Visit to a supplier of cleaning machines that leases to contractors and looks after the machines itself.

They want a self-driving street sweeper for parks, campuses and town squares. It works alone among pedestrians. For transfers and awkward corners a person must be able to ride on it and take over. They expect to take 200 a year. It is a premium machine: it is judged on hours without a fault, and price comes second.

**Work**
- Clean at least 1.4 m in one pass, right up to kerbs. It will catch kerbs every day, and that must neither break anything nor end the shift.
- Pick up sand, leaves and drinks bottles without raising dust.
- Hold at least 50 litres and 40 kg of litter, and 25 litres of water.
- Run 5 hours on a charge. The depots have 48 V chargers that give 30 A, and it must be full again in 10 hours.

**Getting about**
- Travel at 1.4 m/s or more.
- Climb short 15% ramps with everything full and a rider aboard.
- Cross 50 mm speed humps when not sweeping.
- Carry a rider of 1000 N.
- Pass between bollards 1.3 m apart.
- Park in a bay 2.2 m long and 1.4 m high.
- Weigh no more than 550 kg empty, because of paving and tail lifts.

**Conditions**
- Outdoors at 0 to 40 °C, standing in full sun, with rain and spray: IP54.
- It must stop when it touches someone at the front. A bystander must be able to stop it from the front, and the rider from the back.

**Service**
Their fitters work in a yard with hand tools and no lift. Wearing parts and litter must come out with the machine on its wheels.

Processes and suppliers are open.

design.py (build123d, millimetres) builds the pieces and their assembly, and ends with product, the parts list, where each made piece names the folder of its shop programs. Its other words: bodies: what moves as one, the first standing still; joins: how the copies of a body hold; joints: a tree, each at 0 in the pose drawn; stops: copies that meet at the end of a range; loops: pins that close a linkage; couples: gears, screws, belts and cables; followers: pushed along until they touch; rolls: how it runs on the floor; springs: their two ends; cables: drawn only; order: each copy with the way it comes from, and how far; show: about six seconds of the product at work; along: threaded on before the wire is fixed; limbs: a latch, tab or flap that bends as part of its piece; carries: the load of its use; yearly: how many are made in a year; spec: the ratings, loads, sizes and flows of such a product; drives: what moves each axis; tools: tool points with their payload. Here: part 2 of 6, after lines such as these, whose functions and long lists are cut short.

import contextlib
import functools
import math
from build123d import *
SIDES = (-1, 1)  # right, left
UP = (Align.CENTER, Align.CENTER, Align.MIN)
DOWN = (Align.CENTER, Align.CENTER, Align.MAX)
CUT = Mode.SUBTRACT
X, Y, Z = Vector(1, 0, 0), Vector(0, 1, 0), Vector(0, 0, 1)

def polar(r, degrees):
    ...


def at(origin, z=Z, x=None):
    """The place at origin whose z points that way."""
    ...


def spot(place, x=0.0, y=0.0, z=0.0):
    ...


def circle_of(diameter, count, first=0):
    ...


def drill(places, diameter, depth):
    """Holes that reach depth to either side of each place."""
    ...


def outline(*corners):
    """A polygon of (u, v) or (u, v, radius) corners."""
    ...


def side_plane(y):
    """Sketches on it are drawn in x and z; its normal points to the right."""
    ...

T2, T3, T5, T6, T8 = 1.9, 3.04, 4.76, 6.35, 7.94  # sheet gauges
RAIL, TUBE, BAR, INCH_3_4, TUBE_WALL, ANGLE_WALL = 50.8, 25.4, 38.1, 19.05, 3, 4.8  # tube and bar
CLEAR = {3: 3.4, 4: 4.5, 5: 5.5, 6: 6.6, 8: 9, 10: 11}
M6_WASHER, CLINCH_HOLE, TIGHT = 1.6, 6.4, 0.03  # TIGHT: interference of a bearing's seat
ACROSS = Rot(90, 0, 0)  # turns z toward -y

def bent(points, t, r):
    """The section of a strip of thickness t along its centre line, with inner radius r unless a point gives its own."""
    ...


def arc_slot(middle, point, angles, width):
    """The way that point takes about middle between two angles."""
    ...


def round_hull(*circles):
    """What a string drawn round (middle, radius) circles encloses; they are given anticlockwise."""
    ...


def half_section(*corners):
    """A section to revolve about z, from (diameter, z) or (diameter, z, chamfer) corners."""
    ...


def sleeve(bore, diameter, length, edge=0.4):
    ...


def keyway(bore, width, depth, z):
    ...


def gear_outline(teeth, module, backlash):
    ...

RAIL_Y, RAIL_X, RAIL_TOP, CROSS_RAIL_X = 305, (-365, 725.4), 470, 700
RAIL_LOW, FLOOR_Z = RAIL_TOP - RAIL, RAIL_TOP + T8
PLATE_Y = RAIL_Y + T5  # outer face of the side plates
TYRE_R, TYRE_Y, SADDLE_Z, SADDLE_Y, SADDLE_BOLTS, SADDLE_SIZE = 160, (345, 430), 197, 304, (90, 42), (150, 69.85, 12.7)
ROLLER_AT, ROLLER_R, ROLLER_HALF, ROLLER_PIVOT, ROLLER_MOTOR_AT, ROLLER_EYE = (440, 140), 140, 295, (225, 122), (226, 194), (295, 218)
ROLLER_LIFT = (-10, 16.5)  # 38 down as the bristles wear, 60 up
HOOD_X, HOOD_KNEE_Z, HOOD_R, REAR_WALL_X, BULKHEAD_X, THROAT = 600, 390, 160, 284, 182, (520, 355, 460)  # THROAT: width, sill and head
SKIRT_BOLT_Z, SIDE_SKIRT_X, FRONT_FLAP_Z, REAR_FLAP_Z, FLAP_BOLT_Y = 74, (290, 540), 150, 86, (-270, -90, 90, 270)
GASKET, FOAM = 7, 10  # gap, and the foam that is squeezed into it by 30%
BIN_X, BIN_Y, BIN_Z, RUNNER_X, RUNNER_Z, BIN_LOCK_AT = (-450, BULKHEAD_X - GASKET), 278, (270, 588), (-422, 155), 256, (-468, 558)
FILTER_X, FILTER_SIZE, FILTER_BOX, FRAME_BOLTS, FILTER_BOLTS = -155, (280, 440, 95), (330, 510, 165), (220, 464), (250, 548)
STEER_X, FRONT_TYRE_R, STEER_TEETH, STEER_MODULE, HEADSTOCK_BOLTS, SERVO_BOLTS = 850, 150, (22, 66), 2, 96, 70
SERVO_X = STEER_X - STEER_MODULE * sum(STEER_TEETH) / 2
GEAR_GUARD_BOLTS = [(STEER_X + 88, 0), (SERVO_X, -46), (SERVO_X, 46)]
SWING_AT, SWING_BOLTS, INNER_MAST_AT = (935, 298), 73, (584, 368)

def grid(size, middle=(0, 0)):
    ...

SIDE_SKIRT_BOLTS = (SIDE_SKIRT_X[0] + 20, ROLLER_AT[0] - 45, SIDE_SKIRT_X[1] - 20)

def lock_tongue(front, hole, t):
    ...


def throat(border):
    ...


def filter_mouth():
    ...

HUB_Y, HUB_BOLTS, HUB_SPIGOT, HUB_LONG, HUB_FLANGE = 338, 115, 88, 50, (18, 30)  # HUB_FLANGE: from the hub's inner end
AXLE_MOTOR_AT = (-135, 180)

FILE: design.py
def make_transaxle_housing():
    with BuildPart() as case:
        with BuildSketch(Plane.XZ):
            Circle(76)
            with Locations((AXLE_MOTOR_AT[0], AXLE_MOTOR_AT[1] - TYRE_R)):
                Circle(62)
            make_hull()
        extrude(amount=50, both=True)
        fillet(case.edges().filter_by(Plane.XZ), 10)
        for s in SIDES:
            revolve(half_section((0, 45), (110, 45), (62, 110), (60, 290), (66, 295), (66, HUB_Y - 3), (30.4, HUB_Y - 3), (30.4, 100), (0, 100)).moved(at((0, 0, 0), s * Y)), Axis.Y)
            with Locations((0, s * SADDLE_Y, SADDLE_Z - TYRE_R)):
                Box(116, 62, 14, align=DOWN)
            drill([(x, y, SADDLE_Z - TYRE_R) for x, y in grid(SADDLE_BOLTS, (0, s * SADDLE_Y))], CLEAR[10], 15)
    return case.part


def make_traction_motor():
    with BuildPart() as motor:
        Cylinder(58, 180, align=UP)
        with Locations((0, 0, 90)), PolarLocations(58, 16):
            Box(6, 8, 150, mode=CUT)
    return motor.part


def make_traction_brake():  # with the encoder under its cap
    with BuildPart() as brake:
        revolve(half_section((0, 0), (104, 0), (104, 38, 2), (60, 38), (60, 56, 3), (0, 56)), Axis.Z)
        with Locations((-70, 0, 25)):
            Box(50, 10, 5)  # hand release
    return brake.part


def make_half_shaft():
    with BuildPart() as shaft:
        revolve(half_section((0, 101 - HUB_Y), (30, 101 - HUB_Y), (30, 0), (24.97, 0), (24.97, HUB_LONG - 2, 1), (10, HUB_LONG - 2), (10, 20), (0, 20)), Axis.Z)
        with Locations((12, 0, 24)):
            Box(7, 7.96, 36)  # key 8 x 7
    return shaft.part


def make_wheel_hub():
    with BuildPart() as hub:
        revolve(half_section((25, 0, 0.5), (50, 0, 1), (50, HUB_FLANGE[0]), (138, HUB_FLANGE[0], 1), (138, HUB_FLANGE[1], 1), (HUB_SPIGOT, HUB_FLANGE[1]), (HUB_SPIGOT, HUB_LONG, 1), (25, HUB_LONG, 0.5)), Axis.Z)
        keyway(25, 8, 3.3, 0)
        drill(circle_of(HUB_BOLTS, 5), 10, HUB_LONG)
    return hub.part


def make_hub_cap():
    with BuildPart() as cap:
        with BuildSketch():
            Circle(HUB_SPIGOT / 2)
            Circle(CLEAR[10] / 2, mode=CUT)
        extrude(amount=T5)
    return cap.part


def make_rear_rim():
    inner, outer, disc = TYRE_Y[0] - HUB_Y, TYRE_Y[1] - HUB_Y, HUB_FLANGE[1]
    with BuildPart() as rim:
        revolve(half_section((HUB_SPIGOT + 0.3, disc), (176, disc), (186, inner), (208, inner), (208, inner + 3), (200, inner + 6), (200, outer - 6), (208, outer - 3), (208, outer), (196, outer, 2), (186, outer - 12), (184, outer - 28, 2),
                             (172, outer - 33, 2), (166, disc + 4, 4), (HUB_SPIGOT + 0.3, disc + 4)), Axis.Z)
        drill(circle_of(HUB_BOLTS, 5), CLEAR[10], HUB_LONG)
    return rim.part


def make_rear_tyre():
    inner, outer, d = TYRE_Y[0] - HUB_Y, TYRE_Y[1] - HUB_Y, 2 * TYRE_R
    with BuildPart() as tyre:
        revolve(half_section((200, inner + 6), (208, inner + 3), (230, inner), (d - 24, inner), (d, inner + 12, 3), (d, outer - 12, 3), (d - 24, outer), (250, outer), (246, outer + 1.5), (238, outer + 1.5), (234, outer),
                             (208, outer - 3), (200, outer - 6)), Axis.Z)
        for z, first in ((inner + 12, 0), (outer - 12, 6)):
            with Locations((0, 0, z)), PolarLocations(TYRE_R, 30, first + 3):
                Box(18, 9, 46, mode=CUT)  # tread
    return tyre.part


# ---------------------------------------------------------------- Steering
FORK_GAP, FORK_TOP, CROWN_D, CROWN_T, GEAR_FACE, GEAR_BOLTS = 100, 438, 146, 13, 20, (58, 58)
CROWN_LOW, PINION_Z, STEM_D, HEADSTOCK_SPIGOT = FORK_TOP - CROWN_T, FORK_TOP + 1, 50, 78
HEADSTOCK_Z, HEAD_BEARING_Z, STEM_TOP, ENCODER_BOLTS = (462, 578), (471, 557), 572, 70
LOWER_TAPER, UPPER_TAPER = (40, 68, 19), (30, 62, 17.25)  # 32008 and 30206: bore, outside, width
FRONT_HUB, BACKLASH = 84, 0.12


def make_fork_crown():
    with BuildPart() as plate:
        with Locations((0, 0, -CROWN_T)):
            add(sleeve(STEM_D + 0.1, CROWN_D, CROWN_T))
        drill(grid(GEAR_BOLTS), CLEAR[8], 2 * CROWN_T)
    return plate.part


def make_fork_leg():
    with BuildPart() as leg:
        with BuildSketch(Plane.XZ):
            add(outline((-40, CROWN_LOW), (-26, FRONT_TYRE_R - 24, 20), (26, FRONT_TYRE_R - 24, 20), (40, CROWN_LOW)))
            with Locations((0, FRONT_TYRE_R)):
                Circle(CLEAR[10] / 2, mode=CUT)
        extrude(amount=T8 / 2, both=True)
    return leg.part


def make_steering_stem():
    """Left unhardened, so that it can be welded. A kerb or full scrub (790 N m) gives 126 MPa at the lower bearing. Both seats are h6, so that the cones slide on."""
    (low, high), big, small = HEAD_BEARING_Z, LOWER_TAPER[0], UPPER_TAPER[0]
    with BuildPart() as stem:
        revolve(half_section((0, CROWN_LOW - 6), (STEM_D - 0.05, CROWN_LOW - 6, 1), (STEM_D - 0.05, low, 1), (big, low, 0.8), (big, high - 36), (small, high - 22),
                             (small, STEM_TOP, 1.2), (0, STEM_TOP)), Axis.Z)  # M30 x 1.5 for the lock nut
    return stem.part


def gear_blank(teeth, bore, face):
    return sleeve(bore, STEER_MODULE * (teeth + 2), face, 0.4)


def make_steering_gear():
    with BuildPart() as gear:
        extrude(gear_outline(STEER_TEETH[1], STEER_MODULE, BACKLASH), GEAR_FACE)
        drill([(0, 0)], STEM_D, 2 * GEAR_FACE)
        chamfer(gear.edges(Select.LAST).filter_by(GeomType.CIRCLE), 0.4)
        drill(grid(GEAR_BOLTS), 8, 2 * GEAR_FACE)
    return gear.part


def make_steering_pinion():
    with BuildPart() as gear:
        extrude(gear_outline(STEER_TEETH[0], STEER_MODULE, BACKLASH), GEAR_FACE + 2)
        drill([(0, 0)], 14, 2 * GEAR_FACE)
        chamfer(gear.edges(Select.LAST).filter_by(GeomType.CIRCLE), 0.4)
        keyway(14, 5, 2.3, 0)
    return gear.part


def make_gear_guard():
    """A case round both gears, packed with grease; the fork's crown turns in its floor."""
    low, bore = CROWN_LOW - 1, CROWN_D + 3
    with BuildPart() as guard:
        with Locations([(x, y, RAIL_TOP) for x, y in GEAR_GUARD_BOLTS]):
            Cylinder(16, 4, align=DOWN)
        for grow, mode in ((3, Mode.ADD), (0, CUT)):
            with BuildSketch(Plane.XY.offset(RAIL_TOP)):
                with Locations((STEER_X, 0)):
                    Circle(bore / 2 + grow)
                with Locations((SERVO_X + 10, 0)):
                    RectangleRounded(81 + 2 * grow, 62 + 2 * grow, 4 + grow)
            extrude(amount=low + 3 - grow - RAIL_TOP, mode=mode)
        drill([(STEER_X, 0, low)], bore, 5)
        drill([(x, y, RAIL_TOP) for x, y in GEAR_GUARD_BOLTS], CLEAR[5], 5)
    return guard.part


def make_headstock():
    (z0, z1), (low, high), big, small = HEADSTOCK_Z, HEAD_BEARING_Z, LOWER_TAPER[1] - TIGHT, UPPER_TAPER[1] - TIGHT
    with BuildPart() as stock:
        revolve(half_section((big, z0, 0.5), (HEADSTOCK_SPIGOT, z0, 1), (HEADSTOCK_SPIGOT, FLOOR_Z), (112, FLOOR_Z, 0.5), (112, FLOOR_Z + 12, 0.5), (80, FLOOR_Z + 12), (80, z1, 0.5), (small, z1, 0.5),
                             (small, high - UPPER_TAPER[2]), (56, high - UPPER_TAPER[2]), (56, low + LOWER_TAPER[2]), (big, low + LOWER_TAPER[2])), Axis.Z)
        drill([(x, y, FLOOR_Z) for x, y in circle_of(HEADSTOCK_BOLTS, 4, 45)], CLEAR[8], 13)
        drill([(x, y, z1) for x, y in circle_of(ENCODER_BOLTS + 1, 3)], 4, 12)
    return stock.part


def taper_cone(bore, outside, wide):
    with BuildPart() as cone:
        revolve(half_section((bore, 0, 1), (bore + 14, 0), (outside - 7, wide - 14), (outside - 13.5, wide - 1.25), (bore, wide - 1.25, 0.5)), Axis.Z)
    return cone.part


def taper_cup(bore, outside, wide):
    with BuildPart() as cup:
        revolve(half_section((outside - 6.9, wide - 14), (outside, wide - 14, 0.3), (outside, wide, 0.5), (outside - 14, wide)), Axis.Z)
    return cup.part


def make_stem_seal():
    lip, rim = STEM_D - 0.05, LOWER_TAPER[1]
    with BuildPart() as seal:
        revolve(half_section((lip, 0), (rim, 0), (rim, 8, 0.5), (rim - 5, 8), (rim - 5, 2), (lip + 5, 2), (lip + 4, 6), (lip, 6)), Axis.Z)
    return seal.part


def make_stem_nut():
    with BuildPart() as nut:
        add(sleeve(30, 45, 7, 0.5))
        with PolarLocations(22.5, 4):
            Box(4, 5, 20, mode=CUT)
    return nut.part


def make_encoder_magnet():
    with BuildPart() as magnet:
        Cylinder(5, 4, align=UP)
    return magnet.part


def make_steering_encoder():
    with BuildPart() as encoder:
        revolve(half_section((0, 0), (80, 0), (80, 4), (50, 4), (50, 24, 2), (0, 24)), Axis.Z)
        drill(circle_of(ENCODER_BOLTS + 1, 3), CLEAR[4], 5)
    return encoder.part


def make_steering_servo():
    with BuildPart() as servo:
        with BuildSketch():
            RectangleRounded(60, 60, 4)
        extrude(amount=16)
        Cylinder(29, 80, align=UP)
        with BuildSketch(Plane.XY.offset(80)):
            RectangleRounded(60, 60, 7)
        extrude(amount=150)
        Cylinder(25, 5, align=DOWN)  # pilot 50
        drill(circle_of(SERVO_BOLTS, 4, 45), 5, 12)
        drill([(0, 0)], 17.2, 20)
    return servo.part


def make_servo_shaft():
    low = PINION_Z - FLOOR_Z
    with BuildPart() as shaft:
        revolve(half_section((0, 19.5), (0, low + 16), (5, low + 16), (5, low + 1), (13.98, low + 1, 0.5), (13.98, low + GEAR_FACE + 2), (17, low + GEAR_FACE + 2), (17, 19.5)), Axis.Z)
        with Locations((6.5, 0, low + 12)):
            Box(5, 4.97, 16)  # key 5 x 5
    return shaft.part


def make_front_wheel():
    half, seat = FRONT_HUB / 2, 47 - TIGHT / 2
    with BuildPart() as wheel:
        revolve(half_section((seat, -half), (64, -half, 1), (66, -8), (200, -8), (206, -38), (220, -38), (220, 38), (206, 38), (200, 8), (66, 8), (64, half, 1), (seat, half), (seat, half - 14), (40, half - 14),
                             (40, 14 - half), (seat, 14 - half)), Axis.Z)
        drill(circle_of(135, 6), 40, 10)
    return wheel.part


def make_front_tyre():
    with BuildPart() as tyre:
        revolve(Plane.XZ * outline((110, -40), (FRONT_TYRE_R, -40, 16), (FRONT_TYRE_R, 40, 16), (110, 40)), Axis.Z)
    return tyre.part


def make_front_axle():
    half = FORK_GAP / 2
    with BuildPart() as axle:
        revolve(half_section((0, 22 - half), (10, 22 - half), (10, -half), (20, -half, 0.8), (20, half, 0.8), (10, half), (10, half - 22), (0, half - 22)), Axis.Z)
    return axle.part


def make_axle_spacer():
    return sleeve(20.2, 28, (FORK_GAP - FRONT_HUB) / 2 - 0.1)  # short, so that the fork doesn't preload the bearings


# ---------------------------------------------------------------- Linear actuators, struts and their posts
ACTUATOR_SHUT, EYE_WIDE, EYE_BORE, SHOULDER = 155, 19.6, 10.1, 20
FLOAT_SLOT = (20, 10.2)  # one pin of each lift lies in such a slot, so that the road can raise the brush by 60 against its weight alone
STRUT_TUBE, STRUT_ROD = 225, 240


def eye(z=0.0):
    with Locations(Pos(0, 0, z) * ACROSS):
        Cylinder(10, EYE_WIDE)
        Cylinder(EYE_BORE / 2, 2 * EYE_WIDE, mode=CUT)


def make_actuator_housing():
    with BuildPart() as housing:
        with BuildSketch(Plane.XY.offset(16)):
            with Locations((-19, 0)):
                SlotCenterToCenter(38, 43)
        extrude(amount=28)
        fillet(housing.edges().filter_by(Plane.XY), 2.5)
        Box(18, EYE_WIDE, 17, align=UP)
        eye()
        with Locations((0, 0, 44)):
            Cylinder(16.5, ACTUATOR_SHUT - 62, align=UP)
            with Locations((-38, 0)):
                Cylinder(17, 58, align=UP)  # motor
            Cylinder(9.1, ACTUATOR_SHUT, align=UP, mode=CUT)
    return housing.part


def make_actuator_rod():
    with BuildPart() as rod:
        Cylinder(9, ACTUATOR_SHUT - 45, align=DOWN)
        eye()
    return rod.part


def make_strut_tube():
    with BuildPart() as tube:
        revolve(half_section((0, 0), (10, 0), (10, 20), (19, 20, 2), (19, 20 + STRUT_TUBE, 2), (8.1, 20 + STRUT_TUBE), (8.1, 28), (0, 28)), Axis.Z)
        eye()
    return tube.part


def make_strut_rod():
    with BuildPart() as rod:
        Cylinder(4, STRUT_ROD - 5, align=DOWN)
        eye()
    return rod.part


def eye_post(length):
    with BuildPart() as part:
        revolve(half_section((0, 0), (22, 0, 0.5), (22, length, 0.5), (8, length), (8, length - 16), (0, length - 16)), Axis.Z)
    return part.part


ARM_Y = 346.3  # inner face of the roller's arms
LONG_POST = ARM_Y + T8 - PLATE_Y


def make_long_post():
    return eye_post(LONG_POST)


def make_short_post():
    return eye_post(RAIL_TOP - MAST_TOP)


# ---------------------------------------------------------------- Roller
PIVOT_D, PIVOT_PIN_Y, CORE_BORE, ROLLER_HUB, LUG_IN, STUB_Y = 22.225, 331, 76.2, 36, 18, (262, 390)
UCFL_BOLTS, UCFL_HIGH, MOTOR_BOLTS, PULLEY_TEETH, BELT_PITCH, BELT_Y = 90, 33.3, 72, (16, 72), 5, (361, 386)
BELT_TAKE_UP = 5  # the motor slides so far to tension the belt
BELT_SLOPE = math.degrees(math.atan2(ROLLER_AT[1] - ROLLER_MOTOR_AT[1], ROLLER_AT[0] - ROLLER_MOTOR_AT[0]))
MOTOR_SCREWS = circle_of(MOTOR_BOLTS, 4, 45 + BELT_SLOPE)  # they stand clear of both spans
BELT_GUARD_R, BELT_GUARD_HIGH, BELT_GUARD_WALL = 65, 54, 2.5
BELT_GUARD_BOLTS = [Vector(ROLLER_MOTOR_AT) + Vector(polar(along, BELT_SLOPE)) for along in (70, 135)]
IDLER_BOLTS, HUB_FACE, END_DISC_D = ((270, 112), (270, 160)), ROLLER_HALF + T2, 160
PULLEY_R = [teeth * BELT_PITCH / math.tau - 0.57 for teeth in PULLEY_TEETH]


def bearing_holes():
    with BuildSketch() as holes:
        with Locations(ROLLER_AT):
            Circle(12)
            with GridLocations(UCFL_BOLTS, 0, 2, 1):
                Circle(5)
    return holes.sketch


def make_lift_arm():
    """Short, so that it stays on the machine, with its actuator, while the roller passes. Its slot lies along the actuator at half the lift."""
    slope = -90 - ROLLER_LIFT[1] / 2
    foot = Vector(ROLLER_EYE) + Vector(polar(FLOAT_SLOT[0], slope))
    with BuildPart() as arm:
        with BuildSketch(Plane.XZ):
            add(round_hull((ROLLER_PIVOT, 28), (IDLER_BOLTS[0], 14), (foot, 14), (ROLLER_EYE, 14)))
            with Locations(ROLLER_PIVOT):
                Circle(18.1, mode=CUT)
            with Locations(IDLER_BOLTS):
                Circle(4, mode=CUT)
            with Locations((Vector(ROLLER_EYE) + foot) / 2):
                SlotCenterToCenter(*FLOAT_SLOT, rotation=slope, mode=CUT)
        extrude(amount=T8 / 2, both=True)
    return arm.part


def make_idler_arm():
    """Two screws level the roller, and free this arm with its bearing, hub and hatch."""
    x, z = ROLLER_AT
    with BuildPart() as arm:
        with BuildSketch(Plane.XZ):
            add(round_hull((IDLER_BOLTS[1], 14), (IDLER_BOLTS[0], 14), (ROLLER_AT, 32), ((x + UCFL_BOLTS / 2, z), 16), (ROLLER_AT, 32)))
            add(bearing_holes(), mode=CUT)
            with Locations(IDLER_BOLTS):
                Circle(CLEAR[8] / 2, mode=CUT)
        extrude(amount=T8 / 2, both=True)
    return arm.part


def motor_corner(k):
    return Vector(ROLLER_MOTOR_AT) + Vector(MOTOR_SCREWS[k])


def make_motor_arm():
    with BuildPart() as arm:
        with BuildSketch(Plane.XZ):
            add(round_hull((ROLLER_PIVOT, 28), (ROLLER_AT, BELT_GUARD_R), (motor_corner(1), 12), (motor_corner(2), 12)))
            add(bearing_holes(), mode=CUT)
            with Locations(ROLLER_PIVOT):
                Circle(18.1, mode=CUT)
            with Locations(BELT_GUARD_BOLTS):
                Circle(2.5, mode=CUT)
            with Locations(ROLLER_MOTOR_AT):
                SlotCenterToCenter(BELT_TAKE_UP, 40.2, rotation=BELT_SLOPE, mode=CUT)
                with Locations(MOTOR_SCREWS):
                    SlotCenterToCenter(BELT_TAKE_UP, CLEAR[6], rotation=BELT_SLOPE, mode=CUT)
        extrude(amount=T8 / 2, both=True)
    return arm.part


def make_belt_guard():
    """With the arm as its back, it shuts belt and pulleys in."""
    wells = [at((p.X, 0, p.Y), Y) for p in BELT_GUARD_BOLTS]
    with BuildPart() as guard:
        for inset, mode in ((0, Mode.ADD), (BELT_GUARD_WALL, CUT)):
            extrude(Plane.XZ * round_hull((ROLLER_AT, BELT_GUARD_R - inset), (motor_corner(1), 12 - inset), (motor_corner(2), 12 - inset)), BELT_GUARD_HIGH - inset, dir=Y, mode=mode)
        with Locations(wells):
            Cylinder(8 + BELT_GUARD_WALL, BELT_GUARD_HIGH, align=UP)
            with Locations((0, 0, 4)):
                Cylinder(8, BELT_GUARD_HIGH, align=UP, mode=CUT)
        drill(wells, CLEAR[5], 5)
    return guard.part


def make_arm_hub():
    with BuildPart() as hub:
        add(sleeve(22.3, 36, ARM_Y + T8 + 4 - PLATE_Y - 4, 0.5))
        drill([at((0, 0, PIVOT_PIN_Y - PLATE_Y - 4), X)], 8, 20)
    return hub.part


def make_pivot_shaft():
    with BuildPart() as shaft:
        Cylinder(PIVOT_D / 2, 2 * (ARM_Y + T8 + 4))
        drill([at((0, 0, s * PIVOT_PIN_Y), X) for s in SIDES], 8, 20)
    return shaft.part


def make_pivot_bush():
    with BuildPart() as bush:
        revolve(half_section((22.4, -14, 0.5), (28, -14, 0.5), (28, 0), (38, 0), (38, 3.7, 0.4), (22.4, 3.7, 0.5)), Axis.Z)
    return bush.part


def make_roller_brush():
    rows = 8
    with BuildPart() as roller:
        for k in range(-6, 7):  # tufts in rows that form a shallow V, and lead the litter to the middle
            with BuildSketch(Plane.XY.offset(44 * k)):
                with PolarLocations(0, rows, 90 + 3 * abs(k) - 18):
                    Polygon((40, -4), (ROLLER_R - 0.5, -10), (ROLLER_R - 0.5, 10), (40, 4), align=None)
            extrude(amount=21, both=True)
        Cylinder(45, 2 * ROLLER_HALF)
        Cylinder(CORE_BORE / 2, 2 * ROLLER_HALF, mode=CUT)
        with Locations([(0, 0, s * ROLLER_HALF) for s in SIDES]):
            Box(100, 8.4, 2 * LUG_IN + 8, rotation=(0, 0, 180 / rows), mode=CUT)  # slots for the drive lugs
    return roller.part


def make_roller_hub():
    with BuildPart() as hub:
        revolve(half_section((20, -ROLLER_HUB, 0.5), (CORE_BORE - 0.3, -ROLLER_HUB, 2), (CORE_BORE - 0.3, 0), (88, 0), (88, 5, 0.5), (20, 5, 0.5)), Axis.Z)
        drill([at((0, 0, -LUG_IN), X)], 8, 50)
    return hub.part


def make_end_disc():
    """It covers the shaft's slot, and keeps string off the bearing."""
    return washer(CORE_BORE, END_DISC_D, T2)


def stub_shaft(end):
    with BuildPart() as shaft:
        revolve(half_section((0, STUB_Y[0]), (19.99, STUB_Y[0], 1), (19.99, end, 1), (0, end)), Axis.Z)
        drill([at((0, 0, HUB_FACE - LUG_IN), X)], 8, 20)
    return shaft.part


def make_idler_stub():
    return stub_shaft(ARM_Y + T8 + 4)


def make_drive_stub():
    with BuildPart() as shaft:
        add(stub_shaft(STUB_Y[1] + 14))
        drill([at((0, 0, STUB_Y[1] + 6), X)], 8, 20)
    return shaft.part


def make_flange_housing():  # UCFL204
    with BuildPart() as housing:
        with BuildSketch():
            Circle(30)
            with GridLocations(UCFL_BOLTS, 0, 2, 1):
                Circle(11.5)
            make_hull()
        extrude(amount=12)
        with Locations((0, 0, 12)):
            Cone(28, 27.5, 13.5, align=UP)
        drill([(0, 0)], 28.4, 40)
        drill([(s * UCFL_BOLTS / 2, 0) for s in SIDES], 12, 13)
    return housing.part


GRUB_SCREWS = [Pos(0, 0, UCFL_HIGH - 4.5) * Rot(0, 0, 90 + 60 * s) * at((0, 0, 0), X) for s in SIDES]


def make_flange_insert():
    with BuildPart() as ring:
        with Locations((0, 0, 2.3)):
            add(sleeve(20, 28.2, 31, 0.6))
        drill([place * Pos(0, 0, 12) for place in GRUB_SCREWS], 6, 4)
    return ring.part


def make_roller_motor():
    with BuildPart() as motor:
        revolve(half_section((0, -200), (86, -200, 3), (86, 0, 1), (40, 0), (40, 3), (12.2, 3), (12.2, -40), (0, -40)), Axis.Z)
        drill(circle_of(MOTOR_BOLTS, 4, 45), 6, 14)
    return motor.part


def make_roller_motor_shaft():
    with BuildPart() as shaft:
        revolve(half_section((0, -39.5), (12, -39.5), (12, BELT_Y[1] + 2 - ARM_Y, 0.5), (0, BELT_Y[1] + 2 - ARM_Y)), Axis.Z)
        with Locations((6, 0, 30)):
            Box(2, 12, 36, mode=CUT)  # flat
    return shaft.part


PULLEY_GRUB = at((10, 0, (BELT_Y[1] - BELT_Y[0]) / 2), X)  # sunk to the root of the teeth; it bears on the shaft's flat


def make_motor_pulley():
    wide, r = BELT_Y[1] - BELT_Y[0], PULLEY_R[0]
    with BuildPart() as pulley:
        revolve(half_section((0, -2), (2 * r + 8, -2), (2 * r + 8, -0.5), (2 * r, -0.5), (2 * r, wide + 0.5), (2 * r + 8, wide + 0.5), (2 * r + 8, wide + 2), (0, wide + 2)), Axis.Z)
        drill([(0, 0)], 12.02, 40)
        drill([PULLEY_GRUB], 6, 5)
    return pulley.part


def make_roller_pulley():
    wide, r = BELT_Y[1] - BELT_Y[0], PULLEY_R[1]
    with BuildPart() as pulley:
        revolve(half_section((20, -2), (2 * r, -2, 0.5), (2 * r, wide + 2, 0.5), (2 * r - 16, wide + 2), (2 * r - 16, 14), (38, 14), (38, wide + 18, 1), (20, wide + 18)), Axis.Z)
        drill([at((0, 0, STUB_Y[1] + 6 - BELT_Y[0]), X)], 8, 20)
    return pulley.part


def make_roller_belt():  # belt and pulleys are drawn without their teeth
    with BuildPart() as belt:
        for grow, mode in ((2, Mode.ADD), (0, CUT)):
            with BuildSketch(side_plane(BELT_Y[1])):
                (a, b), (r, big) = (Vector(ROLLER_MOTOR_AT), Vector(ROLLER_AT)), (radius + grow for radius in PULLEY_R)
                toward, spread = math.degrees(math.atan2(*tuple(b - a)[1::-1])), math.degrees(math.acos((r - big) / (b - a).length))
                for middle, radius in ((a, r), (b, big)):
                    with Locations(middle):
                        Circle(radius)
                add(outline(*[tuple(middle + Vector(polar(radius, toward + s * spread)))[:2] for middle, radius, s in ((a, r, -1), (b, big, -1), (b, big, 1), (a, r, 1))]))
            extrude(amount=BELT_Y[1] - BELT_Y[0], mode=mode)
    return belt.part


SKIRT_T, STRIP_WIDE, SKIRT_GAP = 4, 22, 3  # rubber, its clamp strips, and their height over the road
FLAP_HALF, FLAP_GAP, CORNER_GAP = RAIL_Y - 2, 25, 60  # the inner brushes' bristles fill the gap under each front corner
FLAP_SLIT_Y, FLAP_ROOT_Z = 207, 132


def rubber_flap(corners, bolt_z, bolts):
    """Its corners are given from the road; the origin lies on the line of its bolts."""
    with BuildPart() as flap:
        with BuildSketch():
            add(outline(*[(x, z - bolt_z, 2) for x, z in corners]))
            with Locations([(x, 0) for x in bolts]):
                Circle(CLEAR[6] / 2, mode=CUT)
        extrude(amount=SKIRT_T / 2, both=True)
    return flap.part


def clamp_strip(x0, x1, bolts, hole):
    with BuildPart() as strip:
        with Locations(((x0 + x1) / 2, 0)):
            Box(x1 - x0, STRIP_WIDE, T5)
        fillet(strip.edges().filter_by(Axis.Z), 3)
        drill([(x, 0) for x in bolts], hole, T5)
    return strip.part


def make_side_skirt():
    """It reaches forward to the inner brush's tips."""
    (rear, front), top = SIDE_SKIRT_X, SKIRT_BOLT_Z + STRIP_WIDE / 2
    return rubber_flap([(rear, SKIRT_GAP), (front + 32, SKIRT_GAP), (front + 23, top), (rear, top)], SKIRT_BOLT_Z, SIDE_SKIRT_BOLTS)


def make_front_flap():
    """Leaves pass under it, and bottles bend it back. A slit frees each corner, which the inner brush bends back as it rises."""
    a, b = FLAP_SLIT_Y - 2.5, FLAP_SLIT_Y + 2.5
    half = [(a, FLAP_GAP), (a, FLAP_ROOT_Z + 3), (b, FLAP_ROOT_Z + 3), (b, FLAP_GAP), (FLAP_HALF - 40, CORNER_GAP), (FLAP_HALF, CORNER_GAP), (FLAP_HALF, FRONT_FLAP_Z + STRIP_WIDE / 2)]
    return rubber_flap([*half, *[(-y, z) for y, z in half[::-1]]], FRONT_FLAP_Z, FLAP_BOLT_Y)


def make_rear_flap():
    top = REAR_FLAP_Z + STRIP_WIDE / 2
    return rubber_flap([(-FLAP_HALF, SKIRT_GAP), (FLAP_HALF, SKIRT_GAP), (FLAP_HALF, top), (-FLAP_HALF, top)], REAR_FLAP_Z, FLAP_BOLT_Y)


def make_skirt_strip():
    return clamp_strip(*SIDE_SKIRT_X, SIDE_SKIRT_BOLTS, CLEAR[6])


def make_flap_strip():
    return clamp_strip(10 - FLAP_HALF, FLAP_HALF - 10, FLAP_BOLT_Y, 6)


# ---------------------------------------------------------------- Brush units
ROOT_Z, LINK_GAP, LINK_LONG, LINK_END, TAIL_EYE, TAIL_R = 228, 36, 148, 12, (-50, 32), 11  # TAIL_EYE: along and over the upper link
FRONT_REST, INNER_REST, LIFT_RANGE, LEAN = -6, -2, (-14, 23.5), 3  # 35 down to press the bristles and take up wear, 60 up
FRONT_RISE, INNER_RISE, LINK_WIDE = -34, 20, 44.45  # each linkage with its actuator stands so far over ROOT_Z and MAST_EYE
MAST_GAP, MAST_BACK, MAST_TOP, MAST_EYE, PIN_D, BUSH_D = 46, -74, 443, (-41, 431), 9.95, 13
SWING_RANGE, SWING_EYE, SWING_ANCHOR, SWING_BEARING_Z = (-15, 30), (-4, 50), (-178, 108), (472, 520)  # out and in; toward the robot's middle
SWING_GIVE, SWING_HOOK, SWING_PULL = 25, (-12, -78), 190  # a kerb at the side pushes the arm in so far (130 at the brush); its spring's hook and direction
CAP_X = (-42, 14)  # rear edge of a mast's cap, and root of its ear: pushed right in, it clears the spring and the headlamp
PIN_PLAY, KERB_SWITCH_AT, KERB_SWITCH_BOLTS = 0.7, (24, 11), 12  # PIN_PLAY: from fork to clip, for what welding and bending scatter
KNUCKLE_WEB, KNUCKLE_BACK, KNUCKLE_PIN_X, CROSS_ARM_Z, CROSS_ARM_WIDE, CROSS_ARM_Y, KERB_ANGLE = 21, -14, 54, 2.2, 48, (-245, 33), 25
SPRING_BAR_AT, SPRING_FRONT_X, SPRING_Y = 38, 38, (-54, 66)  # outer and inner spring
SPRING_WIRE, SPRING_D, SPRING_COILS, SPRING_SEATS, SWING_SPRING_LONG, SPRING_HOLE = 4, 34, 10, (24, 104), 128, 8.5
CRADLE_FOOT_Y, CRADLE_BOLTS = -140, ((12, -152), (12, -230))  # from the knuckle's pin
CRADLE, CRADLE_HIGH, GEARBOX_BOLTS, FRONT_HEAD, INNER_HEAD = 90, 66, (56, 56), (-212, -30), (28, -97.5)  # heads: toward the robot's middle, and height, from the knuckle
GUARD_D, RING_D, RING_BOLTS, COVER_D, BRUSH_R, BRUSH_LOW, BRUSH_BOLTS, BRUSH_TOP = 248, (196, 262), 220, 236, 218, -130, 66, -18
MAST_WIDE, KNUCKLE_FACE, TAIL_GRIP, KNUCKLE_GRIP = MAST_GAP + 2 * T5, KNUCKLE_WEB + T5, SHOULDER + 2 * T5, TUBE + 1.2 + 2 * T5
CROSS_ARM_TOP, KNUCKLE_ROOF, KNUCKLE_FLOOR = CROSS_ARM_Z + TUBE / 2, CROSS_ARM_Z + KNUCKLE_GRIP / 2 - T5, CROSS_ARM_Z - KNUCKLE_GRIP / 2 + T5
KERB_STOP = -CROSS_ARM_WIDE / 2 / math.cos(math.radians(KERB_ANGLE)) - MAST_WIDE / 2 * math.tan(math.radians(KERB_ANGLE))  # the cheeks' front edges, from the knuckle's pin
NECK, NECK_D, NECK_BORE = 82, 44, 32  # an inner brush's gearmotor stands so far over its cover, behind the door


def mast_cheek(top, rise, bevel=0):
    root = ROOT_Z + rise
    nape = [(MAST_BACK + bevel, top), (MAST_BACK, top - bevel, 8)] if bevel else [(MAST_BACK, top)]
    with BuildPart() as cheek:
        with BuildSketch(Plane.XZ):
            add(outline((-12, root - LINK_GAP - 13, 12), (14, root - LINK_GAP - 13, 12), (14, 275, 20), (24, 330, 20), (24, top), *nape, (MAST_BACK, 300, 30), (-12, root + 10, 30)))
            with Locations((MAST_EYE[0], MAST_EYE[1] + rise - FLOAT_SLOT[0] / 2)):
                SlotCenterToCenter(*FLOAT_SLOT, rotation=90, mode=CUT)
        extrude(amount=T5 / 2, both=True)
        drill([at((0, 0, z), Y) for z in (root, root - LINK_GAP)], 10, T5)
    return cheek.part


def make_swing_cheek():
    return mast_cheek(MAST_TOP, FRONT_RISE, CAP_X[0] - MAST_BACK)


def make_fixed_cheek():
    return mast_cheek(RAIL_TOP, INNER_RISE)


def make_mast_tie():
    with BuildPart() as tie:
        Box(T5, MAST_GAP, 50)
    return tie.part


def make_mast_cap():  # a spring on its outer ear holds the slot's end against the swing actuator's pin
    (x, y), (u, v), (rear, front), half = SWING_EYE, SWING_HOOK, CAP_X, MAST_WIDE / 2 + 5
    with BuildPart() as cap:
        with BuildSketch():
            add(outline((rear, -half, 5), (u, -half, 8), (u - 14, v - 12, 9), (u + 9, v - 12, 9), (front, -half, 8), (28, -half, 8), (33, y + 14, 18), (x - 15, y + 14, 13), (x - 20, half, 8), (rear, half, 5)))
            Circle(16.1, mode=CUT)
            add(arc_slot((0, 0), SWING_EYE, (-SWING_GIVE, 0), FLOAT_SLOT[1]), mode=CUT)
            with Locations(SWING_HOOK):
                Circle(SPRING_HOLE / 2, mode=CUT)
        extrude(amount=T8 / 2, both=True)
    return cap.part


def make_swing_post():
    low, top = SWING_BEARING_Z[0], SWING_BEARING_Z[1] + 11.5
    with BuildPart() as part:
        revolve(half_section((0, MAST_TOP), (32, MAST_TOP, 0.5), (32, low, 0.5), (25, low), (25, top, 0.8), (10, top), (10, top - 22), (0, top - 22)), Axis.Z)  # for two 6005
    return part.part


def make_swing_housing():
    (low, high), seat = SWING_BEARING_Z, 47 - TIGHT / 2
    with BuildPart() as housing:
        revolve(half_section((seat, low - 1, 0.5), (55, low - 1, 0.8), (55, FLOOR_Z), (88, FLOOR_Z, 0.5), (88, FLOOR_Z + 10, 0.5), (59, FLOOR_Z + 10), (59, high + 13, 0.5), (seat, high + 13, 0.5),
                             (seat, high), (41, high), (41, low + 12), (seat, low + 12)), Axis.Z)
        drill([(x, y, FLOOR_Z) for x, y in circle_of(SWING_BOLTS, 4, 45)], CLEAR[6], 11)
    return housing.part


def make_bearing_spacer():
    return sleeve(25.2, 31, SWING_BEARING_Z[1] - SWING_BEARING_Z[0] - 12)


def make_lift_link():
    with BuildPart() as link:
        with Locations((LINK_LONG / 2, 0, 0)):
            Box(LINK_LONG + 2 * LINK_END, LINK_WIDE, INCH_3_4)
        drill([at((x, 0, 0), Y) for x in (0, LINK_LONG)], BUSH_D, LINK_WIDE)
    return link.part


def make_link_bush():
    return sleeve(10.1, BUSH_D + 0.06, MAST_GAP - 0.6, 0.3)


def make_knuckle_bush():
    return sleeve(10.1, BUSH_D + 0.06, TUBE + 0.8, 0.3)


def make_eye_spacer():
    return sleeve(10.2, 16, (MAST_GAP - SHOULDER) / 2)


def make_link_tail():  # cranked up, so that a raised front arm clears the cover of the raised inner brush
    (x, z), r, top = TAIL_EYE, TAIL_R, INCH_3_4 / 2
    with BuildPart() as ear:
        extrude(Plane.XZ * outline((x - r, z - r, 10), (x + r, z - r, 10), (-LINK_END, top), (30, top), (30, top + 6, 3), (-10, z + r, 15), (x - r, z + r, 10)), T5 / 2, both=True)
        drill([at((x, 0, z), Y)], 10, T5)
    return ear.part


def pivot_pin(grip):
    """Headed, with a groove for a clip DIN 6799 size 8."""
    z = -grip - PIN_PLAY
    with BuildPart() as pin:
        revolve(half_section((0, 3), (0, z - 3.3), (PIN_D, z - 3.3, 0.8), (PIN_D, z - 1.1), (8, z - 1.1), (8, z), (PIN_D, z), (PIN_D, 0), (15, 0), (15, 3, 0.6)), Axis.Z)
    return pin.part


def make_link_pin():
    return pivot_pin(MAST_WIDE)


def make_tail_pin():
    return pivot_pin(TAIL_GRIP)


def make_knuckle_pin():
    return pivot_pin(KNUCKLE_GRIP)


KNUCKLE_PINS = [at((0, 0, 0), Y), at(spot(Rot(0, -LEAN, 0), z=-LINK_GAP), Y)]  # each knuckle leans forward, so that its brush bears on the leading edge


def make_knuckle():  # of an inner brush
    x, y = KNUCKLE_WEB + T5 / 2, (MAST_GAP + T5) / 2
    with BuildPart() as clevis:
        extrude(bent([(KNUCKLE_BACK, -y), (x, -y), (x, y), (KNUCKLE_BACK, y)], T5, T5), LINK_GAP + 14, both=True)
        fillet(clevis.edges().filter_by(Axis.Y).group_by(Axis.X)[0], 10)
        drill(KNUCKLE_PINS, 10, MAST_WIDE)
    return clevis.part


def make_knuckle_cheek():
    """The cross arm's heel lies on the inner cheek's front edge; a kerb pushes its back onto the outer one's."""
    stop, low, toe = KNUCKLE_PIN_X + KERB_STOP, -LINK_GAP - 13, KNUCKLE_PIN_X - 10
    with BuildPart() as cheek:
        extrude(Plane.XZ * outline((KNUCKLE_BACK, KNUCKLE_ROOF), (KNUCKLE_BACK, low, 12), (stop, low, 12), (toe, KNUCKLE_FLOOR - 9, 4), (toe, KNUCKLE_FLOOR), (stop, KNUCKLE_FLOOR, 2), (stop, KNUCKLE_ROOF)), T5 / 2, both=True)
        drill(KNUCKLE_PINS, 10, T5)
    return cheek.part


def knuckle_leaf(rear, half):
    front = KNUCKLE_PIN_X + 21
    return outline((rear, -half), (front, -half, 12), (front, half, 12), (rear, half))


def make_knuckle_plate():
    with BuildPart() as plate:
        extrude(knuckle_leaf(KNUCKLE_BACK, (MAST_GAP + T5) / 2), T5 / 2, both=True)
        drill([(KNUCKLE_PIN_X, 0)], 10, T5)
    return plate.part

def make_knuckle_tongue():
    x, y = KERB_SWITCH_AT
    with BuildPart() as tongue:
        extrude(knuckle_leaf(x - 7, MAST_GAP / 2), T5 / 2, both=True)
        drill([(KNUCKLE_PIN_X, 0)], 10, T5)
        drill([(x, y + s * KERB_SWITCH_BOLTS / 2) for s in SIDES], CLEAR[3], T5)
    return tongue.part


def make_kerb_switch():  # it looks up at the cross arm's heel
    with BuildPart() as switch:
        Box(12, KERB_SWITCH_BOLTS + 8, 18, align=UP)
        drill([(0, s * KERB_SWITCH_BOLTS / 2) for s in SIDES], 3, 8)
    return switch.part


def make_cross_arm():
    """One flat plate, which runs on past its pin to a pointed lever for the inner spring."""
    half, (end, shoulder), tip = CROSS_ARM_WIDE / 2, CROSS_ARM_Y, SPRING_Y[1] + 14
    with BuildPart() as arm:
        extrude(outline((-half, end, 2), (half, end, 2 * T5), (half, shoulder, 6), (-11, tip, 6), (-half - 2, tip, 5), (-half - 2, MAST_WIDE / 2 + 5, 4), (KERB_STOP, MAST_WIDE / 2 + 2, 2), (KERB_STOP, 8, 3), (-half, 2, 4)), T6 / 2, both=True)
        drill([(0, 0)], BUSH_D, T6)
        drill([(SPRING_FRONT_X - KNUCKLE_PIN_X, y) for y in SPRING_Y], 8, T6)
        drill(CRADLE_BOLTS, 6, T6)
    return arm.part


def make_cross_arm_rib():
    """Under the plate's front edge and outer end."""
    half, (end, shoulder) = CROSS_ARM_WIDE / 2, CROSS_ARM_Y
    with BuildPart() as rib:
        extrude(bent([(-half, end + T5 / 2), (half - T5 / 2, end + T5 / 2), (half - T5 / 2, shoulder)], T5, T5), (TUBE - T6) / 2, both=True)
        drill([at((half, NOZZLE_Y, 0), X)], 8, 2 * T5)
    return rib.part


def make_cross_arm_boss():
    return washer(BUSH_D, TUBE, TUBE - T6)


def make_tube_plug():
    with BuildPart() as plug:
        with BuildSketch():
            RectangleRounded(BAR, TUBE, 1.5 * TUBE_WALL)
        extrude(amount=4)
        with BuildSketch():
            RectangleRounded(BAR - 2 * TUBE_WALL, TUBE - 2 * TUBE_WALL, TUBE_WALL)
        extrude(amount=-12)
    return plug.part


def make_spring_bar():
    with BuildPart() as bar:
        with BuildSketch(), Locations((0, sum(SPRING_Y) / 2)):
            SlotCenterToCenter(SPRING_Y[1] - SPRING_Y[0], 24, rotation=90)
        extrude(amount=T8 / 2, both=True)
        drill([(0, y) for y in SPRING_Y], 8, T8)
    return bar.part


def link_place(rest):
    return Pos(0, 0, ROOT_Z) * Rot(0, -rest, 0)


def knuckle_place(rest):
    return Pos(spot(link_place(rest), LINK_LONG)) * Rot(0, LEAN, 0)


SPRING_EYES = (link_place(FRONT_REST) * Pos(SPRING_BAR_AT, 0, (SHOULDER - INCH_3_4) / 2),  # on the spring bar, and under the cross arm; z points to each screw's head
               knuckle_place(FRONT_REST) * Pos(SPRING_FRONT_X, 0, CROSS_ARM_TOP - T6 - SHOULDER / 2) * Rot(180, 0, 0))
SPRING_RUN = SPRING_EYES[1].position - SPRING_EYES[0].position
SPRING_PLACE = at(SPRING_EYES[0].position, SPRING_RUN, Y)


def kerb_spring(guided):
    """A coil screwed onto two plugs with high-angle ball eyes, drawn at its fitted length. 8.3 N/mm and 23.5 of preload give 195 N."""
    (rear, front), long, r = SPRING_SEATS, SPRING_RUN.length, (SPRING_D - SPRING_WIRE) / 2
    with BuildPart() as spring:
        with BuildLine():
            coil = Helix((front - rear) / SPRING_COILS, front - rear, r, center=(0, 0, rear))
        with BuildSketch(Plane(coil @ 0, z_dir=coil % 0)):
            Circle(SPRING_WIRE / 2)
        sweep(is_frenet=True)
        for end, seat, s, ball in zip((0, long), SPRING_SEATS, (1, -1), SPRING_EYES):
            revolve(half_section((0, end + 8 * s), (8, end + 8 * s), (8, end + 13 * s), (16, end + 13 * s), (16, seat - 10 * s), (SPRING_D + 1, seat - 4 * s), (SPRING_D + 1, seat + s), (0, seat + s)), Axis.Z)
            with Locations(Pos(0, 0, end) * ACROSS):
                Cylinder(11, 9)
            with Locations(SPRING_PLACE.inverse() * ball):
                Cylinder(7, EYE_WIDE)
                Cylinder(EYE_BORE / 2, 2 * EYE_WIDE, mode=CUT)
        if guided:
            revolve(half_section((0, rear), (20, rear), (20, rear + 50), (10, rear + 50), (10, front), (0, front)), Axis.Z)
    return spring.part


def make_push_spring():
    """Outside the pin, on a telescopic guide. At the kerb stop it is 21 shorter: 370 N, 530 MPa."""
    return kerb_spring(True)


def make_pull_spring():
    """Inside the pin. At the kerb stop it is 29 longer: 435 N, 625 MPa, 0.43 of the wire's strength."""
    return kerb_spring(False)


SWING_SPRING = (Vector(SWING_HOOK) + Vector(polar(SWING_SPRING_LONG, SWING_PULL)), Vector(SWING_HOOK))  # from the foot of the right mast


def make_swing_tab():  # on the right rail, and turned over on the left
    x, y = SWING_AT[0] + SWING_SPRING[0].X - 1.3, SWING_SPRING[0].Y - SWING_AT[1]
    with BuildPart() as tab:
        extrude(outline((RAIL_X[1] - 60, -RAIL_Y - RAIL / 2), (x - 2, y - 16, 9), (x + 14, y + 2, 9), (RAIL_X[1] - 5, -RAIL_Y - RAIL / 2)), T5 / 2, both=True)
        drill([(x, y)], SPRING_HOLE, T5)
    return tab.part


def make_swing_spring():
    """Wire 3, 107 long when free, drawn stretched between its hooks: 130 N. At the slot's other end 250 N give 600 MPa in the coils and 780 MPa in the small hooks."""
    length, r, hook_r, coils = SWING_SPRING_LONG, 10.5, 6.5, 26
    neck = 2 * hook_r + 6
    with BuildPart() as spring:
        with BuildLine():
            coil = Helix((length - 2 * neck) / coils, length - 2 * neck, r, center=(0, 0, neck))
            for end, s in ((0, 1), (length, -1)):
                hook = ThreePointArc((-hook_r, 0, end + s * hook_r), (0, 0, end), (hook_r, 0, end + s * hook_r))
                k = 0 if s > 0 else 1
                Spline(hook @ 1, coil @ k, tangents=(s * Z, s * (coil % k)))
        with BuildSketch(Plane((-hook_r, 0, hook_r))):
            Circle(1.5)
        sweep()
    return spring.part


def make_cradle():
    half = CRADLE / 2 - T3 / 2
    with BuildPart() as cradle:
        extrude(side_plane(CRADLE / 2) * bent([(-half, CRADLE_HIGH), (-half, T3 / 2), (half, T3 / 2), (half, CRADLE_HIGH)], T3, T3), CRADLE)
        drill([(0, 0)], 30, 2 * T3)
        drill(grid(GEARBOX_BOLTS), CLEAR[6], 2 * T3)
    return cradle.part


def make_cradle_end():
    with BuildPart() as end:
        extrude(Plane.XZ * outline((-CRADLE / 2, 0, 2 * T3), (CRADLE / 2, 0, 2 * T3), (CRADLE / 2, CRADLE_HIGH), (-CRADLE / 2, CRADLE_HIGH)), T3)
    return end.part


def make_cradle_foot():
    half, end = CROSS_ARM_WIDE / 2, CROSS_ARM_Y[0]
    with BuildPart() as foot:
        extrude(outline((-half, end, 2), (half, end), (half, CRADLE_FOOT_Y, 2), (-half, CRADLE_FOOT_Y, 2)), T3 / 2, both=True)
        drill(CRADLE_BOLTS, CLEAR[6], T3)
    return foot.part


def make_cradle_gusset():
    half, low, top = CROSS_ARM_WIDE / 2, CROSS_ARM_TOP + T3, FRONT_HEAD[1] + CRADLE_HIGH
    with BuildPart() as gusset:
        extrude(Plane.XZ * outline((1 - half, low), (half, low), (half, top), (half - 8, top, 4), (1 - half, low + 3)), T3 / 2, both=True)
    return gusset.part


def make_brush_gearmotor():
    with BuildPart() as unit:
        with BuildSketch():
            RectangleRounded(76, 80, 12)
        extrude(amount=62)
        chamfer(unit.edges().group_by(Axis.Z)[-1], 3)
        Cylinder(33, 66, align=UP)
        Cylinder(22, 70, align=UP)  # bearing cap
        with Locations(grid((54, 58))):
            Cylinder(3.5, 65, align=UP)  # heads of the cover's screws
        with Locations(at((0, 38, 39), Y, X)):
            Cylinder(28, 16, align=UP)
            with Locations((0, 0, 14)):
                Box(74, 72, 22, align=UP)  # motor flange
                fillet(unit.edges(Select.LAST).filter_by(Axis.Y).filter_by(lambda e: abs(e.center().X) > 36), 10)
                Cylinder(36, 118, align=UP)
        fillet(unit.edges().group_by(Axis.Y)[-1], 6)
        drill(grid(GEARBOX_BOLTS), 6, 14)
        drill([(0, 0)], 25.2, 40)
    return unit.part


def make_brush_shaft():
    with BuildPart() as shaft:
        revolve(half_section((0, 39.5), (0, -18), (8, -18), (8, -37), (19.98, -37, 0.8), (19.98, -10 - T3), (25, -10 - T3), (25, 39.5)), Axis.Z)
        with Locations((9.5, 0, -25)):
            Box(6, 5.97, 20)  # key 6 x 6
    return shaft.part


def make_guard_disc():
    with BuildPart() as disc:
        Cylinder(GUARD_D / 2, T3, align=DOWN)
        drill([(0, 0)], 30, 2 * T3)
        drill(grid(GEARBOX_BOLTS), CLEAR[6], 2 * T3)
        drill(circle_of(RING_BOLTS, 8), CLEAR[4], 2 * T3)
    return disc.part


RING_T = 12


def make_guard_ring():
    with BuildPart() as ring:
        revolve(half_section((RING_D[0], 0), (RING_D[0], -RING_T), (RING_D[1], -RING_T), (RING_D[1], 0)), Axis.Z)
        drill(circle_of(RING_BOLTS, 8), 4, 2 * RING_T)
    return ring.part


COVER_T, COVER_BEND, COVER_DEEP, COVER_FLAT_R, COVER_FALL, COVER_HOLE = 1.9, 14, 27, 50, 9, NECK_D + 0.5


def cover_section():
    r, z = COVER_D / 2 - COVER_T / 2, -COVER_T / 2
    return bent([(COVER_HOLE / 2, z), (COVER_FLAT_R, z), (r, z - COVER_FALL), (r, -COVER_DEEP)], COVER_T, COVER_BEND)


def make_brush_cover():
    """A shallow dome that turns with the brush."""
    with BuildPart() as cover:
        revolve(Plane.XZ * cover_section(), Axis.Z)
        drill(circle_of(BRUSH_BOLTS, 3), CLEAR[6], 2 * T3)
    return cover.part


def make_brush_spindle():
    """The hub of an inner brush, with a hollow neck up to its gearmotor."""
    with BuildPart() as spindle:
        revolve(half_section((20, NECK - 10, 0.5), (20, NECK - 35), (NECK_BORE, NECK - 35), (NECK_BORE, -35), (40, -35, 1), (40, BRUSH_TOP), (82, BRUSH_TOP, 0.5), (82, -COVER_T, 0.5), (NECK_D, -COVER_T), (NECK_D, NECK - 10, 1)), Axis.Z)
        keyway(20, 6, 2.8, 0)
        drill(circle_of(BRUSH_BOLTS, 6), 6, 40)
    return spindle.part


def make_brush_hub():
    with BuildPart() as hub:
        revolve(half_section((20, -10, 0.5), (20, -35, 0.5), (40, -35, 1), (40, BRUSH_TOP), (82, BRUSH_TOP, 0.5), (82, -10, 0.5)), Axis.Z)
        keyway(20, 6, 2.8, 0)
        drill(circle_of(BRUSH_BOLTS, 3, 60), 6, 40)
    return hub.part


def make_side_brush():
    """A plastic block with rows of tufts."""
    # The bristles are soft, and comb through those of the next brush; they are drawn stiff, and the inner rows as one cone
    root, tip = Vector(104, 0, BRUSH_TOP - 9), Vector(BRUSH_R - 5, 0, BRUSH_LOW + 5)
    with BuildPart() as brush:
        revolve(half_section((40.4, BRUSH_TOP), (222, BRUSH_TOP, 3), (222, BRUSH_TOP - 14), (204, BRUSH_TOP - 20), (2 * BRUSH_R - 44, BRUSH_LOW + 2), (2 * BRUSH_R - 70, BRUSH_LOW + 2), (188, BRUSH_TOP - 22),
                             (170, BRUSH_TOP - 12), (40.4, BRUSH_TOP - 12)), Axis.Z)
        with PolarLocations(0, 64), Locations(at(root + (tip - root).normalized() * 2, tip - root, Y)):
            Cone(3, 7.5, (tip - root).length - 2, align=UP)
        drill(circle_of(BRUSH_BOLTS, 3, 60), CLEAR[6], 50)
    return brush.part


NOZZLE_Y = CROSS_ARM_Y[1] - 10


def make_mist_nozzle():
    with BuildPart() as nozzle:
        Cylinder(4, 14)  # M8 stem with the hose's barb
        with BuildSketch(Plane.XY.offset(-T5 / 2)):
            RegularPolygon(7.5, 6)
        extrude(amount=-8)
        with BuildLine():
            lance = FilletPolyline((0, 0, -9), (0, 0, -20), (20, 0, -58), radius=12)
        with BuildSketch(Plane.XY.offset(-9)):
            Circle(3.5)
        sweep()
        with Locations(at(lance @ 1, lance % 1)):
            Cylinder(6, 22)
    return nozzle.part


# ---------------------------------------------------------------- Bin, filter, fan and water
FAN_BOLTS, SHAKER_BOLTS, BIN_HANDLE, STUD_SPACER = 250, 80, (160, 560), 7
FRAME_Z, FILTER_SPACER, FILTER_SPRING = GASKET + FILTER_SIZE[2] + T5, 122, (1.6, 16, 24.5)  # the frame's top over the tray; wire, outside and free length: 60 N each
HOOD_LEAD = at((0, 0, FRAME_Z + 30 - T6), X)
BIN_LIP, BIN_LEAD_IN, BIN_GUIDE = (20, 465), (40, 8), (300, 12.7, INCH_3_4)  # the bin holds 61 litres under the chute's lip
BIN_ROLLER_X, BIN_ROLLER_D, BIN_ROLLER_OUT, BIN_STUD = (-385, 35), 63, (2.5, 14.5), 16  # BIN_ROLLER_OUT: its faces, from the bin's side
BIN_ROLLER_Z = RUNNER_Z + BIN_ROLLER_D / 2


def bin_roof_line(drop):
    """The top slopes down at the front, and so finds its way under the filter's gasket."""
    (run, fall), z = BIN_LEAD_IN, BIN_Z[1] - drop
    return [(BIN_X[0], z), (BIN_X[1] - run, z), (BIN_X[1], z - fall)]


def make_bin_tub():
    y, z = BIN_Y - T2 / 2, BIN_Z[0] + T2 / 2
    with BuildPart() as tub:
        extrude(Plane.YZ.offset(BIN_X[0] + T2) * bent([(-y, BIN_Z[1] - T2), (-y, z), (y, z), (y, BIN_Z[1] - T2)], T2, 3), BIN_X[1] - BIN_X[0] - 2 * T2)
        extrude(Plane.XZ * outline(*bin_roof_line(T2)[1:], (BIN_X[1], BIN_Z[1])), 2 * BIN_Y, both=True, mode=CUT)
        drill([at((x, 0, BIN_ROLLER_Z), Y) for x in BIN_ROLLER_X], 8.4, 2 * BIN_Y)
    return tub.part


def make_bin_roller_bar():
    """Inside each side of the tub, from end wall to end wall: it takes the twist of the rollers' studs, which the thin wall can't."""
    rear, front, low = BIN_X[0] + T2, BIN_X[1] - T2, BIN_Z[0] + 5.5
    with BuildPart() as bar:
        extrude(Plane.XZ * outline((rear, low), (front, low), (front, low + 36), (rear, low + 36)), T6 / 2, both=True)
        drill([at((x, 0, BIN_ROLLER_Z), Y) for x in BIN_ROLLER_X], 8.4, T6)
    return bar.part


def make_bin_chute():
    """It carries the tunnel's ramp on up, so that the litter drops in from above and can't run back or spill."""
    x = BIN_X[1] - 1.5 * T2
    with BuildPart() as chute:
        extrude(Plane.XZ * bent([(x, THROAT[1] - 28), (x, THROAT[1] - 1), BIN_LIP], T2, 3), BIN_Y - T2, both=True)
    return chute.part


def make_bin_guide():
    """It runs under the rail, so that the bin can't tip as it is drawn out, and is then a grip."""
    with BuildPart() as guide:
        Box(*BIN_GUIDE)
    return guide.part


def make_bin_lug():
    return lock_tongue(BIN_X[0] + 45, PLUNGER_PIN + 0.3, T6)


def bin_end(top):
    return outline((-BIN_Y, BIN_Z[0], 3 + T2), (BIN_Y, BIN_Z[0], 3 + T2), (BIN_Y, top), (-BIN_Y, top))


def make_bin_front():
    with BuildPart() as wall:
        with BuildSketch(Plane.YZ.offset(BIN_X[1])):
            add(bin_end(BIN_Z[1] - T2 - BIN_LEAD_IN[1]))
            add(throat(0), mode=CUT)
        extrude(amount=-T2)
    return wall.part


def make_bin_back():
    with BuildPart() as wall:
        extrude(Plane.YZ.offset(BIN_X[0]) * bin_end(BIN_Z[1] - T2), T2)
        drill([at((BIN_X[0], s * BIN_HANDLE[0] / 2, BIN_HANDLE[1]), X) for s in SIDES], CLEAR[6], 5)
    return wall.part


def make_bin_top():
    with BuildPart() as top:
        extrude(Plane.XZ * bent(bin_roof_line(T2 / 2), T2, 3), BIN_Y, both=True)
        extrude(Pos(FILTER_X, 0, BIN_Z[1]) * filter_mouth(), -T2, mode=CUT)
    return top.part


def make_bin_top_lip():
    """Two of them drop into the tub and locate the top, which lifts off so that the bin is emptied over its whole length."""
    (rear, top), knee, (front, nose) = bin_roof_line(T2)
    inset = T2 + 0.5
    with BuildPart() as lip:
        extrude(Plane.XZ * outline((rear + inset, top), (rear + inset, top - 30, 6), (front - inset, top - 30, 6), (front - inset, nose + inset * BIN_LEAD_IN[1] / BIN_LEAD_IN[0]), knee), T2 / 2, both=True)
    return lip.part


def make_bin_roller():
    inner, outer = BIN_ROLLER_OUT
    with BuildPart() as roller:
        revolve(half_section((12.1, inner), (BIN_ROLLER_D, inner, 1.5), (BIN_ROLLER_D, outer, 1.5), (20, outer), (20, outer - 3), (12.1, outer - 3)), Axis.Z)
    return roller.part


def make_bin_roller_stud():
    inner, outer = BIN_ROLLER_OUT
    with BuildPart() as stud:
        revolve(half_section((0, 0), (26, 0), (26, inner - 0.2), (12, inner - 0.2), (12, outer - 2.8), (18, outer - 2.8), (18, outer), (0, outer)), Axis.Z)
        shank(8, BIN_STUD)
        hex_socket(5, outer, 5)
    return stud.part


def make_bin_handle():
    """A bent rod along x, tapped M6 at both ends."""
    span, high, d, bend = BIN_HANDLE[0], 36, 12, 16
    with BuildPart() as handle:
        with BuildLine():
            FilletPolyline((-span / 2, 0, 0), (-span / 2, 0, high), (span / 2, 0, high), (span / 2, 0, 0), radius=bend)
        with BuildSketch(Plane((-span / 2, 0, 0))):
            Circle(d / 2)
        sweep()
        drill([(s * span / 2, 0) for s in SIDES], 6, 15)
    return handle.part


def make_panel_filter():
    length, width, high = FILTER_SIZE
    with BuildPart() as panel_filter:
        Box(length, width, high, align=UP)
        for z, first in ((4, 0), (-4, 1)):  # pleats, open upward and downward in turn
            with Locations([(0, 20 * k + 10 * first - 195, high / 2 + z) for k in range(20)]):
                Box(length - 32, 7, high, mode=CUT)
        with BuildSketch():  # a collar that drops into the tray's opening
            RectangleRounded(length - 30.4, width - 30.4, 15)
            RectangleRounded(length - 34, width - 34, 13, mode=CUT)
        extrude(amount=-GASKET - 4)
    return panel_filter.part


def make_filter_spring():
    wire, outside, _ = FILTER_SPRING
    return washer(outside - 2 * wire, outside, FILTER_SPACER - FRAME_Z)


def make_shaker_frame():
    """It slides on four posts, and springs press it on the filter: they squeeze the seal, and leave filter and frame free to shake."""
    with BuildPart() as frame:
        with BuildSketch():
            RectangleRounded(FILTER_SIZE[0], FRAME_BOLTS[1] + 26, 12)
            with GridLocations(130, 250, 2, 2):
                RectangleRounded(110, 160, 15, mode=CUT)
        extrude(amount=T5)
        drill(grid(FRAME_BOLTS), 10.6, 2 * T5)
        drill([(s * SHAKER_BOLTS / 2, 0) for s in SIDES], 5, 2 * T5)
    return frame.part
